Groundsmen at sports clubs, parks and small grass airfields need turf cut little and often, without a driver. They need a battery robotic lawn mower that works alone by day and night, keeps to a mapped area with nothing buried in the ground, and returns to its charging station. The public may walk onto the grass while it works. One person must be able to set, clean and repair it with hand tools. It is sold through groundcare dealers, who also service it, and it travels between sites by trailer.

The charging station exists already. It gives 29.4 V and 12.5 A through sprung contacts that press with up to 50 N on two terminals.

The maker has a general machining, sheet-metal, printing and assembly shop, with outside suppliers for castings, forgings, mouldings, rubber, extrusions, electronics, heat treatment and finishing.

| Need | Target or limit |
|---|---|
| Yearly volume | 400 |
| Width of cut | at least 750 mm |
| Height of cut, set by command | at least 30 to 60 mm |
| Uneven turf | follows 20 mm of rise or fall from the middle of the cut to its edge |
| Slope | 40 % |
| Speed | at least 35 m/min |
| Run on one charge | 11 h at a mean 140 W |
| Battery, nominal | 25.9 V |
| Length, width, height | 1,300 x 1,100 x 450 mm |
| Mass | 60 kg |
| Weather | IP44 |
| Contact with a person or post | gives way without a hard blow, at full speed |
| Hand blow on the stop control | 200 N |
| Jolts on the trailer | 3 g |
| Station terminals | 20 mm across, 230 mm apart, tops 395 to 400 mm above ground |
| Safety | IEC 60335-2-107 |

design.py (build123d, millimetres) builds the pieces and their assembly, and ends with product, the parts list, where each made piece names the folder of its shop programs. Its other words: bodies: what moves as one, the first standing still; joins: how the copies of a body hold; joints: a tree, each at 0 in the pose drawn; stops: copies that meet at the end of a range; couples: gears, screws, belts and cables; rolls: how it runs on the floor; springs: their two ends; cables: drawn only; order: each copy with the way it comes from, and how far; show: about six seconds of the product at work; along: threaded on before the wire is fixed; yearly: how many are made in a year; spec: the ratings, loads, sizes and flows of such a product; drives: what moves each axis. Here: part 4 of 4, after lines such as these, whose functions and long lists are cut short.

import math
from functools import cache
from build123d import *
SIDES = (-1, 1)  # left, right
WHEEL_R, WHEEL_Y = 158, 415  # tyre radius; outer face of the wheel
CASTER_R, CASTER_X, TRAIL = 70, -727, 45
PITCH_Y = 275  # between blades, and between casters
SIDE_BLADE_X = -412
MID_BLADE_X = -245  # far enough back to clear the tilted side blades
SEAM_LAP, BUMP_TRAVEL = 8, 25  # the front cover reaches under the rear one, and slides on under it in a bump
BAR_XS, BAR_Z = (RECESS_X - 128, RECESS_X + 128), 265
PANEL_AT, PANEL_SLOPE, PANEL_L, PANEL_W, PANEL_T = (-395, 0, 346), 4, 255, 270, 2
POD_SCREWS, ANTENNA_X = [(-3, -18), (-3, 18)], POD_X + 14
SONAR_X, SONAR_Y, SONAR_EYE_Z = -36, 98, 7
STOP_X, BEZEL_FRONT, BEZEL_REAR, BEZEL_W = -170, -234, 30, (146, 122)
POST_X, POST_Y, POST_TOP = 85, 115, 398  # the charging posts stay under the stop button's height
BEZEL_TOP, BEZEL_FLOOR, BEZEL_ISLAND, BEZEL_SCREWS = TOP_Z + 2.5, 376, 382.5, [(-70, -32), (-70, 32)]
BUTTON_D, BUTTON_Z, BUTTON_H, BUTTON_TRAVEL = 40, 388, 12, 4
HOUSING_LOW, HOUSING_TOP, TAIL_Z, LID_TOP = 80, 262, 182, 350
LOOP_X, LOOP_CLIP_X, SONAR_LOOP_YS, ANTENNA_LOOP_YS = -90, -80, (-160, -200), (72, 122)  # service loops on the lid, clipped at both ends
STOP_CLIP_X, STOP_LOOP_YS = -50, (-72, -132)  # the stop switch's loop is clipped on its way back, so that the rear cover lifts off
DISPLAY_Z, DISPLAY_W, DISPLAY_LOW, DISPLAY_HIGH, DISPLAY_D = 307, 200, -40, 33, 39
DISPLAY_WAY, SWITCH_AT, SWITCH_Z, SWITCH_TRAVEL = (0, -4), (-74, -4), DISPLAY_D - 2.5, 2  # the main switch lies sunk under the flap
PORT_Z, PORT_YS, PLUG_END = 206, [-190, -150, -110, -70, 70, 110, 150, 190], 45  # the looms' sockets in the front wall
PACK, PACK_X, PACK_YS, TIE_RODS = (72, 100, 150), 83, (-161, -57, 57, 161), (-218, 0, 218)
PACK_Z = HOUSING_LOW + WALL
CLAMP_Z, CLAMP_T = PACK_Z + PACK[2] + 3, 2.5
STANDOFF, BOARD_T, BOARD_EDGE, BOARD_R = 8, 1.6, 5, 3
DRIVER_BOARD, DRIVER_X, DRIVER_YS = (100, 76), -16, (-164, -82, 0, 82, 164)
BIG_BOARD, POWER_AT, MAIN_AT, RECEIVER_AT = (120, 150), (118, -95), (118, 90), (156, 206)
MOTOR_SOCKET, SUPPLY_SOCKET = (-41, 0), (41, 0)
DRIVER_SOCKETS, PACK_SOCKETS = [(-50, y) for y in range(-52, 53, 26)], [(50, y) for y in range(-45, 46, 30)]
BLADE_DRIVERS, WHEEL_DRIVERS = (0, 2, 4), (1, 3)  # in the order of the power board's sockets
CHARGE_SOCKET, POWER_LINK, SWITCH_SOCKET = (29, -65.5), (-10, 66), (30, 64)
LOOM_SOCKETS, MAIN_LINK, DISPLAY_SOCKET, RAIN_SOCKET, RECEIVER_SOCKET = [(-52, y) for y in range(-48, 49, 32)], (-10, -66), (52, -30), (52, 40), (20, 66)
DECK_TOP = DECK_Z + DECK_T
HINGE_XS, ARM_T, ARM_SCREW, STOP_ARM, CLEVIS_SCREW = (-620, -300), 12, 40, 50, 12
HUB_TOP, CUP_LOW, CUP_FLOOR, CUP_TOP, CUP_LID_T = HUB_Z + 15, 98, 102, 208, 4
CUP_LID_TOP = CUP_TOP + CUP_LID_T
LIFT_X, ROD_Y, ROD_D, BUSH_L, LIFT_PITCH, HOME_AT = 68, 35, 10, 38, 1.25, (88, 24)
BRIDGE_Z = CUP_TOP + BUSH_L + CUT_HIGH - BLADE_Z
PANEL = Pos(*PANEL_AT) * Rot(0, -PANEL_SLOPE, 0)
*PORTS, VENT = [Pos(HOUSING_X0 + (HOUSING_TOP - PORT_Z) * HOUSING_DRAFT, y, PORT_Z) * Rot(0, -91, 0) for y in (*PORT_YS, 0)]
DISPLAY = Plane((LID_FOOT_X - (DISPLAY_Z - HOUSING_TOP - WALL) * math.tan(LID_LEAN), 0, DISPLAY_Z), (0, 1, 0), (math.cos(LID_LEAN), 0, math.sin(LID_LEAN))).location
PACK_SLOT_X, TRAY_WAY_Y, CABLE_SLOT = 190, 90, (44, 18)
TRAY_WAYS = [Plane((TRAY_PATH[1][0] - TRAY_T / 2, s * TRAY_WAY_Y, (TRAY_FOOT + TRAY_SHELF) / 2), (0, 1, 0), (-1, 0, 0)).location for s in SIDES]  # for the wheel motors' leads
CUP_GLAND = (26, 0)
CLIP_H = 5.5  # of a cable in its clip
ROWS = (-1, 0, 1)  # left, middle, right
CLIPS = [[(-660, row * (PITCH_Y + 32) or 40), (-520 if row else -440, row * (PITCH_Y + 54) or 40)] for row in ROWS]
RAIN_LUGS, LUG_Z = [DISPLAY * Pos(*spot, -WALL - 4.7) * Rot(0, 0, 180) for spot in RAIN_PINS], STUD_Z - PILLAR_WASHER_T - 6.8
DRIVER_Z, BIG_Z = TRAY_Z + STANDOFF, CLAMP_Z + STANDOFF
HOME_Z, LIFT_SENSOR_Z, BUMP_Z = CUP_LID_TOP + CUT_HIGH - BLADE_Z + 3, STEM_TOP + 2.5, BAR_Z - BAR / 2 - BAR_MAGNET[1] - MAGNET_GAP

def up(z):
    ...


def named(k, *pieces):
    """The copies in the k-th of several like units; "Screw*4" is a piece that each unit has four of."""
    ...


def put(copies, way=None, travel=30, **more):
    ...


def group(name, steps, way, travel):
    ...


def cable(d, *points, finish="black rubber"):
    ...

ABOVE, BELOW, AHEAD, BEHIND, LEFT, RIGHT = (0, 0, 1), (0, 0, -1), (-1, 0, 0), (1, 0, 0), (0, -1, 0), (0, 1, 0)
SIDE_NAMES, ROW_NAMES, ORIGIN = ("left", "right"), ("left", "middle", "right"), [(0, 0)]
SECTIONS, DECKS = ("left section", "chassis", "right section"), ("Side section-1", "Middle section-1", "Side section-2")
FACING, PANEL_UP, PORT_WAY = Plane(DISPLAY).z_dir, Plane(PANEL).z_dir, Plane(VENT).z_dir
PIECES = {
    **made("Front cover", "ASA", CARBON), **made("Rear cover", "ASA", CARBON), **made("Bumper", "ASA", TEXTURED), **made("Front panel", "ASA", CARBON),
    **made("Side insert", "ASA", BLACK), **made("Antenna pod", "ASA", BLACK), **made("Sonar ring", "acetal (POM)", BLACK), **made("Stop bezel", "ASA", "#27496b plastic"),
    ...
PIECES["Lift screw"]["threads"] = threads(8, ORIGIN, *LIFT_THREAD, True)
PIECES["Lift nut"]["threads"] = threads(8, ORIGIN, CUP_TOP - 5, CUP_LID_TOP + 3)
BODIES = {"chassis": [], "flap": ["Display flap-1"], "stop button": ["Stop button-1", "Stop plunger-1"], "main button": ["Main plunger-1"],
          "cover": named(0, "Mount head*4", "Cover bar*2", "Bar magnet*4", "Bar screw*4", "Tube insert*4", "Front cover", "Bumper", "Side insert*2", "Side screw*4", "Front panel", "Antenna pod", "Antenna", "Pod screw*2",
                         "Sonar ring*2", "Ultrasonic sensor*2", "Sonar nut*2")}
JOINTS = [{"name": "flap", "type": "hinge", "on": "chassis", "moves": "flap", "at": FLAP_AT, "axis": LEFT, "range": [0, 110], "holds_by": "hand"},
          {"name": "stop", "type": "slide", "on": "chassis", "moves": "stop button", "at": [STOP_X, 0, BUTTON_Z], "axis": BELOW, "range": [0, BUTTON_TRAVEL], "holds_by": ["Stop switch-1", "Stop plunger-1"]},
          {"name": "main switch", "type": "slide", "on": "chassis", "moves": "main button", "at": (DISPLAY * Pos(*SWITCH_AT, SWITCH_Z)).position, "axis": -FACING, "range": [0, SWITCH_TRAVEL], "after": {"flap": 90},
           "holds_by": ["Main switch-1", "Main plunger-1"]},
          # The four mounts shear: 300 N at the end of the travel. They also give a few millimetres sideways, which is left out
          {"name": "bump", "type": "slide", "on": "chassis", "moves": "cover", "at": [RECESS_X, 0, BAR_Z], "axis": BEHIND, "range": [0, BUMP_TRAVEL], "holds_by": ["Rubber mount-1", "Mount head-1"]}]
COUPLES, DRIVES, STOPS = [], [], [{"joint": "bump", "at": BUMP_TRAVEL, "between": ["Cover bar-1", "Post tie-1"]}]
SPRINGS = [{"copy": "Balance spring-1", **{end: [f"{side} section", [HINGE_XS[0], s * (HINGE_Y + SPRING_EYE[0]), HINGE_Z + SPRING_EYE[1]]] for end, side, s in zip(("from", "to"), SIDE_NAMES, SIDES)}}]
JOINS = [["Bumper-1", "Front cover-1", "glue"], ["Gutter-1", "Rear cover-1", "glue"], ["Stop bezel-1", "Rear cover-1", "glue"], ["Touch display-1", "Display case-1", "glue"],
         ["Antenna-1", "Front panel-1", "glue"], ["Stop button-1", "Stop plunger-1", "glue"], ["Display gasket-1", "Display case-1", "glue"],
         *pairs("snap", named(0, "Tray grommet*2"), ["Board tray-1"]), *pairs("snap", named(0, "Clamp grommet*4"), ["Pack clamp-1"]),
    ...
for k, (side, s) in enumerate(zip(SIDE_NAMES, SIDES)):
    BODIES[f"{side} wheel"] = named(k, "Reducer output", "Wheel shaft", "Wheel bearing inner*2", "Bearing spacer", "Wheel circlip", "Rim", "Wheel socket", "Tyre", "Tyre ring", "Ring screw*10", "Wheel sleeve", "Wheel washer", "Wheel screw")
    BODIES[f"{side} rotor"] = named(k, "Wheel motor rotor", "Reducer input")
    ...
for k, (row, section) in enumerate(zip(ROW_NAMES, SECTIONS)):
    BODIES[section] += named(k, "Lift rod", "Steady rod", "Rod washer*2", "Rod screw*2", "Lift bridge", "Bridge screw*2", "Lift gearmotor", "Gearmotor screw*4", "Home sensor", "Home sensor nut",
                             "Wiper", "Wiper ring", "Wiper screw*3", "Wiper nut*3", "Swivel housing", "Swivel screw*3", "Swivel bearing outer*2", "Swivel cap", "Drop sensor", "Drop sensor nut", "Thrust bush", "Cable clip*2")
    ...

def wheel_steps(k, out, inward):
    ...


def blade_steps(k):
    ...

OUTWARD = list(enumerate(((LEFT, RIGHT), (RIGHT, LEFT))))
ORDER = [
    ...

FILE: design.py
    *(step for k in range(2) for step in group(f"tie {k + 1}", [put(named(k, "Post tie")), put(named(k, "Collision sensor"), BELOW, 40), put(named(k, "Collision sensor nut"), ABOVE, 35),
                                                                put(named(k, "Rubber mount*2", "Mount head*2"), ABOVE, 25), put(named(k, "Mount nut*2"), BELOW, 20)], ABOVE, 70)),
    put(named(0, "Tie screw*4"), ABOVE, 25),
    *(step for k in range(2) for step in group(f"bar {k + 1}", [put(named(k, "Cover bar")), put(named(k, "Bar magnet*2"), BELOW, 5), put([f"Tube insert-{k + 1}"], LEFT, 25), put([f"Tube insert-{k + 3}"], RIGHT, 25)], ABOVE, 20)),
    put(named(0, "Bar screw*4"), ABOVE, 35), put(named(0, "Loom plug*8"), PORT_WAY, 12),
    put(named(0, "Driver board*5"), ABOVE, 60), put(named(0, "Driver screw*20"), ABOVE, 10), put(named(0, "Battery pack*4", "Tie rod*3"), ABOVE, 185), put(named(0, "Pack pad*4"), ABOVE, 35),
    *group("clamp", [put(["Pack clamp-1"]), put(named(0, "Clamp standoff*8"), BELOW, 10), put(named(0, "Clamp grommet*4"), ABOVE, 10), put(["Power board-1", "Main board-1", "Positioning receiver-1"], ABOVE, 20),
                     put(named(0, "Board screw*8"), ABOVE, 10), put(named(0, "Receiver screw*2"), BELOW, 10)], ABOVE, 35),
    put(named(0, "Clamp nut*3"), ABOVE, 15), put(["Lid seal-1"], ABOVE, 10),
    *group("lid", [put(["Housing lid-1"]), put(named(0, "Bezel insert*2", "Pillar O-ring*2", "Loop clip*5"), ABOVE, 20), put(named(0, "Charge pillar*2"), ABOVE, 25),
                   *(put(named(0, piece), BELOW, 25) for piece in ("Pillar washer*2", "Pillar nut*2", "Cable lug*2", "Lug nut*2")), *(put(named(0, piece), FACING, 20) for piece in ("Rain washer*2", "Rain pin*2")),
                   *(put(named(0, piece), -FACING, 15) for piece in ("Rain nut*2", "Rain lug*2", "Rain lug nut*2")),
                   *group("display", [put(["Display case-1"]), put(["Main switch-1", "Main plunger-1"], FACING, 35), put(["Main switch nut-1", "Touch display-1", "Display gasket-1"], -FACING, 45)], FACING, 10),
                   put(named(0, "Display washer*4"), FACING, 40), put(named(0, "Display screw*4"), FACING, 55), put(named(0, "Display nut*4"), -FACING, 12),
                   put(["Display flap-1"], FACING, 15), put(["Flap pin-1"], LEFT, 16), put(["Flap pin-2"], RIGHT, 16)], ABOVE, 45),
    put(named(0, "Lid screw*14"), ABOVE, 15),
    *(put([copy], out, travel) for k, (out, _) in OUTWARD for copy, travel in ((f"{SIDE_NAMES[k].title()} tail buffer-1", 90), (f"Tail sleeve-{k + 1}", 10), (f"Tail washer-{k + 1}", 10), (f"Tail screw-{k + 1}", 20))),
    *(step for k, ways in OUTWARD for step in wheel_steps(k, *ways)), *(step for k in range(3) for step in blade_steps(k)),
    *group("front cover", [put(["Front cover-1"]), put(["Bumper-1"], BELOW, 50), put(["Front panel-1"], PANEL_UP, 25), put(["Antenna-1", *named(0, "Sonar ring*2")], PANEL_UP, 20), put(["Antenna pod-1", *named(0, "Ultrasonic sensor*2")], PANEL_UP, 40),
                           put(named(0, "Pod screw*2", "Sonar nut*2"), -PANEL_UP, 30)], ABOVE, 260),
    *(put(named(k, piece), out, 60) for k, (out, _) in OUTWARD for piece in ("Side insert", "Side screw*2")),
    put(["Post bush-1", "Post bush-3"], ABOVE, 10),
    *group("rear cover", [put(["Rear cover-1"]), put(["Gutter-1"], BELOW, 30), put(["Stop bezel-1"], ABOVE, 20), put(["Stop switch-1", "Stop plunger-1"], ABOVE, 45), put(["Switch nut-1"], BELOW, 40), put(["Stop button-1"], ABOVE, 12)], ABOVE, 165),
    put(["Post bush-2", "Post bush-4", *named(0, "Bezel screw*2")], ABOVE, 25), put(named(0, "Charge post*2"), ABOVE, 15), put(named(0, "Charge post screw*2"), ABOVE, 40)]

# Rails. Packs: 25.9 V, 4 x 20 A, each through its own fuse to the power board. Charge: 29.4 V 12.5 A from the posts, through a 20 A fuse and an ideal diode, which needs nothing from the packs.
# Logic: through a 3 A fuse and the main switch to the stop switch, the five drivers' logic and the main board, which makes 5 V 3 A and 3.3 V for the display, the receiver and all sensors.
# Wheel rail: 25.9 V, 18 A peak, through a 30 A relay to two driver boards (10 A fuse each) and the lift bridges. Blade rail: 25.9 V, 18 A peak, through a second relay to three driver boards.
# Both rails are precharged through 47 ohm. The stop switch's first contact feeds both coils; its second is wired to every driver, and there shuts the upper switches and the brake coil.
# On a stop the wheels' spring brakes close, and the blades are braked into the packs through diodes across their relay. The controller holds the relays open until it is told to go on.
# Wheel motors with their Hall sensors and brakes: driver boards 2 and 4. Blade motors with their Hall sensors: driver boards 1, 3 and 5. The drivers listen on RS-485; a TVS array clamps the pair at their sockets and at the main board's.
# Lift gearmotors with their encoders, home and drop sensors: main board, one loom a section; the middle loom also carries both collision sensors.
# Stop switch and ultrasonic sensors: main board, by the cover loom. Antenna: receiver, by coaxial cable. Rain pins and display: main board.
# Every loom unplugs at the housing's front wall; their sockets differ in poles and keys, and the antenna's is coaxial. All are drawn alike
# The leads of the lid and of both covers have service loops, so that each can be held 250 up and unplugged. Clips on the lid keep the covers' loops from the blades and tyres; the front cover's are opened first.
# A sensor's lead is drawn to where it joins its loom, and the plugs on the boards are left out
C = "chassis"


def socket(board, spot, z, way=BELOW):
    return C, (board[0] + spot[0], board[1] + spot[1], z + BOARD_T), way


def port(y, z=PLUG_END):
    return C, (PORTS[PORT_YS.index(y)] * up(z)).position, BEHIND


def to_driver(k, y, x=-122, z=238):
    """Up, over the board's edge and down into its motor socket."""
    return [(C, (x, y, z), ABOVE), (C, (x + 32, (y + DRIVER_YS[k]) / 2, z + 36), (1, (DRIVER_YS[k] - y) / 64, 0)), socket((DRIVER_X, DRIVER_YS[k]), MOTOR_SOCKET, DRIVER_Z)]


def to_main(k, y):
    end = socket(MAIN_AT, LOOM_SOCKETS[k], BIG_Z)
    return [(C, (-126, y, 245), ABOVE), (C, (-85, y, 288 + 7 * k), BEHIND), (C, (25, end[1][1], 288 + 7 * k), BEHIND), end]


def from_drop_sensor(k, s):
    """Down to the deck and through both clips, under the cover's bars and over the tilting arm."""
    section, y, (first, second) = SECTIONS[k], ROWS[k] * PITCH_Y, CLIPS[k]
    return [(section, (CASTER_X, y, LIFT_SENSOR_Z + 45), ABOVE), (section, (CASTER_X, y + s * 16, LIFT_SENSOR_Z + 61), (0, s, 0)), (section, (CASTER_X + 4, first[1], 240), BELOW),
            (section, (*first, DECK_TOP + CLIP_H), BEHIND), (section, (HINGE_XS[0], first[1] + s * 4, 192), BEHIND), (section, (*second, DECK_TOP + CLIP_H), BEHIND)]


def service_loop(x0, x1, y0, y1, z):
    """A level U of slack: from x0 along y0, round at x1, and back along y1."""
    way, r = math.copysign(1, x1 - x0), abs(y1 - y0) / 2
    out, back, side = (way, 0, 0), (-way, 0, 0), (0, math.copysign(1, y1 - y0), 0)
    return [(C, (x0, y0, z), out), (C, (x1 - way * r, y0, z), out), (C, (x1, (y0 + y1) / 2, z), side), (C, (x1 - way * r, y1, z), back), (C, (x0, y1, z), back)]


ON_LID, UNDER_LID, COVER_LOOM = LID_TOP + CLIP_H, LID_TOP - 22, (-242, -72, 244)
MID_LIFT_X, LIFT_MOTOR_Z, INSIDE = MID_BLADE_X - LIFT_X, BRIDGE_Z + 16.5, -11
CABLES = []
for k, s in enumerate(SIDES):
    section, head, y, inward = SECTIONS[2 * k], f"{SIDE_NAMES[k]} head", s * PITCH_Y, (0, -s, 0)
    x, lift_x = SIDE_BLADE_X + CUP_GLAND[0], SIDE_BLADE_X + LIFT_X
    CABLES += [
        cable(7, (head, (x, y, CUP_FLOOR + 78), ABOVE), (head, (x, y, CUP_LID_TOP + 28), ABOVE), (section, (x, y - s * 48, 292), inward), (section, (x + 30, y - s * 110, 262), (1, -0.4 * s, -0.8)),
              (C, (-290, s * 150, 234), (1, 0, -0.3)), port(s * 150)),
        cable(7, port(s * 150, INSIDE), *to_driver(BLADE_DRIVERS[2 * k], s * 150)),
        cable(6, (section, (lift_x + 73, y, LIFT_MOTOR_Z), BEHIND), (section, (-246, y - s * 30, 256), (0, -s, -0.7)), (C, (-240, s * 204, 218), (0.5, -s, -0.8)), port(s * 190)),
        cable(6, port(s * 190, INSIDE), *to_main(3 * k, s * 190)),
        cable(3, (section, (SIDE_BLADE_X + HOME_AT[0], y + HOME_AT[1], HOME_Z + 45), ABOVE), (section, (lift_x + 42, y + 18, 296), BEHIND), (section, (lift_x + 64, y + 4, BRIDGE_Z + 28), BELOW)),
        cable(3, *from_drop_sensor(2 * k, s), (section, (SIDE_BLADE_X, y + s * 68, 168), BEHIND), (section, (lift_x + 50, y + s * 50, 235), (0.4, -0.4 * s, 1)), (section, (lift_x + 62, y + s * 12, LIFT_MOTOR_Z), inward)),
        cable(7, (C, (-24, s * TRAY_WAY_Y, WHEEL_R + 15), (-1, 0, 0.6)), (C, TRAY_WAYS[k].position, AHEAD), *to_driver(WHEEL_DRIVERS[k], s * TRAY_WAY_Y, -118, 216)),
        cable(3, ("cover", (PANEL * Pos(SONAR_X, s * SONAR_Y, -24.5)).position, BELOW), ("cover", (-405, s * SONAR_Y, 300), BEHIND), (C, (-250, 4 * s - 140, 335), (1, -0.4, 0)),
              *service_loop(LOOP_X, 1.5 * s - 30, SONAR_LOOP_YS[0] + 1.5 * s, SONAR_LOOP_YS[1] - 1.5 * s, ON_LID), (C, (-205, -4 * s - 130, 295), (-0.6, 0.7, -0.6)), (C, (COVER_LOOM[0] + 3 * s, COVER_LOOM[1] - 3, COVER_LOOM[2]), BELOW), port(-70)),
        cable(2, (C, (RAIN_LUGS[k] * Pos(15, 0, -1.75)).position, LEFT), (C, (186, 122, 308 - 8 * s), (-1, 0, 0.4)), *service_loop(140, 10, 142, 180, UNDER_LID - 3 * s), (C, (166, 150 + s, 290), (0, -0.6, -1)),
              socket(MAIN_AT, (RAIN_SOCKET[0], RAIN_SOCKET[1] + s), BIG_Z))]
LUG_END = POST_X + 24
CABLES += [
    cable(4.5, (C, (LUG_END, -POST_Y, LUG_Z - 2.8), BEHIND), (C, (LUG_END + 22, -POST_Y - 22, UNDER_LID), LEFT), *service_loop(LUG_END - 10, -10, -POST_Y - 44, -POST_Y - 88, UNDER_LID),
          (C, (140, -175, 295), (0.3, 0.6, -1)), socket(POWER_AT, (CHARGE_SOCKET[0] - 2.85, CHARGE_SOCKET[1]), BIG_Z), finish="red rubber"),
    cable(4.5, (C, (LUG_END, POST_Y, LUG_Z - 2.8), BEHIND), (C, (LUG_END + 22, POST_Y - 22, UNDER_LID + 6), LEFT), *service_loop(LUG_END - 10, -45, POST_Y - 44, -POST_Y + 26, UNDER_LID + 10),
          (C, (150, -135, 305), (0.1, -1, -1)), socket(POWER_AT, (CHARGE_SOCKET[0] + 2.85, CHARGE_SOCKET[1]), BIG_Z)),
    cable(7, ("middle head", (MID_BLADE_X - CUP_GLAND[0], 0, CUP_FLOOR + 78), ABOVE), ("middle head", (MID_BLADE_X - CUP_GLAND[0], 0, CUP_LID_TOP + 28), ABOVE), (C, (-268, -52, 298), LEFT), (C, (-256, -108, 248), BELOW), port(-110)),
    cable(7, port(-110, INSIDE), *to_driver(BLADE_DRIVERS[1], -110)),
    cable(6, (C, (MID_LIFT_X - 66, 12, LIFT_MOTOR_Z), RIGHT), (C, (-355, 80, 268), (1, 1, 0)), (C, (-285, 110, 240), (1, 0, -0.5)), port(110)),
    cable(6, port(110, INSIDE), *to_main(2, 110)),
    cable(3, (C, (MID_BLADE_X - HOME_AT[0], -HOME_AT[1], HOME_Z + 45), ABOVE), (C, (MID_LIFT_X - 42, -18, 296), AHEAD), (C, (MID_LIFT_X - 62, -4, BRIDGE_Z + 28), BELOW)),
    cable(3, *from_drop_sensor(1, 1), (C, (-383, 40, 205), ABOVE), (C, (MID_LIFT_X - 56, 12, LIFT_MOTOR_Z), LEFT)),
    cable(3, (C, (BAR_XS[0], 0, BUMP_Z - 45), BELOW), (C, (-665, -20, 178), BEHIND), (C, (-450, -40, 178), BEHIND), (C, (-384, -45, 215), ABOVE), (C, (MID_LIFT_X - 68, -12, LIFT_MOTOR_Z), RIGHT)),
    cable(3, (C, (BAR_XS[1], 0, BUMP_Z - 45), BELOW), (C, (-410, -14, 178), (1, -0.6, 0)), (C, (-377, -34, 215), ABOVE), (C, (MID_LIFT_X - 61, -12, LIFT_MOTOR_Z), RIGHT)),
    cable(6, (C, (STOP_X, 0, BEZEL_ISLAND - 38), BELOW), (C, (STOP_X + 5, -32, 315), LEFT), (C, (-138, -66, 340), (0.7, -0.3, 0.8)), *service_loop(LOOP_X, 20, *STOP_LOOP_YS, ON_LID),
          (C, (-200, -98, 305), (-0.7, 0.3, -0.6)), (C, COVER_LOOM, BELOW), port(-70)),
    cable(6, port(-70, INSIDE), *to_main(1, -70)),

    cable(4, ("cover", (PANEL * Pos(ANTENNA_X, 0, PANEL_T)).position, BELOW), ("cover", (-535, 20, 306), BEHIND), (C, (-250, 66, 325), (1, 0, 0.2)), *service_loop(LOOP_X, 0, *ANTENNA_LOOP_YS, ON_LID),
          (C, (-200, 94, 305), (-0.7, -0.3, -0.6)), (C, (-244, 72, 244), BELOW), port(70)),
    cable(4, port(70, INSIDE), (C, (-132, 70, 245), ABOVE), (C, (-95, 110, 286), (1, 1, 0)), (C, (20, RECEIVER_AT[1], 275), BEHIND), (C, (RECEIVER_AT[0] - 35, RECEIVER_AT[1], 252), BEHIND)),
    cable(4, (C, (*RECEIVER_AT, CLAMP_Z + CLAMP_T + 22), ABOVE), (C, (147, 181, 284), (-0.4, -1, 0)), socket(MAIN_AT, RECEIVER_SOCKET, BIG_Z)),
    cable(4, (C, (DISPLAY * Pos(*DISPLAY_WAY, DISPLAY_D - 16.5)).position, -FACING), (C, (DISPLAY * Pos(*DISPLAY_WAY, -10)).position, -FACING), *service_loop(140, 10, 0, 44, UNDER_LID), (C, (168, 56, 290), BELOW),
          socket(MAIN_AT, DISPLAY_SOCKET, BIG_Z)),
    cable(4, (C, (DISPLAY * Pos(*SWITCH_AT, SWITCH_Z - 26)).position, -FACING), (C, (DISPLAY * Pos(*SWITCH_AT, -10)).position, -FACING), *service_loop(120, 10, -74, -31, UNDER_LID),
          (C, (148, -31, 296), BELOW), socket(POWER_AT, SWITCH_SOCKET, BIG_Z)),
    cable(6, socket(POWER_AT, POWER_LINK, BIG_Z, ABOVE), (C, (108, -2, 290), RIGHT), socket(MAIN_AT, MAIN_LINK, BIG_Z)),
    *(cable(6.5, socket(POWER_AT, spot, BIG_Z, ABOVE), (C, (46, (POWER_AT[1] + spot[1] + y) / 2, z), (-1, (y - POWER_AT[1] - spot[1]) / 43, 0)),
            socket((DRIVER_X, y), SUPPLY_SOCKET, BIG_Z), socket((DRIVER_X, y), SUPPLY_SOCKET, DRIVER_Z))
      for spot, y, z in zip(DRIVER_SOCKETS, (DRIVER_YS[i] for i in BLADE_DRIVERS + WHEEL_DRIVERS), (268, 274, 274, 266, 266))),
    *(cable(6, (C, (PACK_X + PACK[0] / 2 + 12, y, PACK_Z + PACK[2] - 22), BEHIND), (C, (PACK_SLOT_X, y - 14 * (k == 0), CLAMP_Z), ABOVE),
            (C, (179, (y - 14 * (k == 0) + POWER_AT[1] + spot[1]) / 2, 267 + 14 * k), (-1, (POWER_AT[1] + spot[1] - y + 14 * (k == 0)) / 22, 0)),
            socket(POWER_AT, spot, BIG_Z), finish="red rubber") for k, (spot, y) in enumerate(zip(PACK_SOCKETS, PACK_YS)))]

BLADES_TURN = lambda degrees: {f"{row} blade": degrees for row in ROW_NAMES}
product = {
    "name": "Yard 2000 S robotic lawn mower", "yearly": 400,
    "pieces": PIECES, "bodies": BODIES, "joins": JOINS, "joints": JOINTS, "stops": STOPS, "couples": COUPLES, "springs": SPRINGS, "drives": DRIVES,
    "rolls": {"along": AHEAD, "wheels": [*([f"{side} wheel", f"Tyre-{k + 1}"] for k, side in enumerate(SIDE_NAMES)), *([f"{row} caster", f"Caster tyre-{k + 1}"] for k, row in enumerate(ROW_NAMES))]},
    "cables": CABLES, "order": ORDER,
    "show": [{"move": {**{f"{row} height": -35 for row in ROW_NAMES}, **BLADES_TURN(720)}, "seconds": 1.5},
             {"move": {"roll": 450, **BLADES_TURN(2880), "left tilt": 5}, "seconds": 1.5, "steady": True},
             {"move": {"roll": 900, **BLADES_TURN(5040), "left tilt": 0, "right tilt": 5}, "seconds": 1.5, "steady": True},
             {"move": {"roll": 900 + BUMP_TRAVEL, **BLADES_TURN(5220), "bump": BUMP_TRAVEL}, "seconds": 0.3},
             {"move": {**{f"{row} height": 0 for row in ROW_NAMES}, **BLADES_TURN(5400), "roll": 850, "bump": 0, "right tilt": 0, "stop": BUTTON_TRAVEL, "flap": 90}, "seconds": 1.5}],
    "spec": {"size": [1154, 982, 400], "grams": 49000, "volts": 25.9, "watts": 140, "ip": 44, "run_hours": 11}}
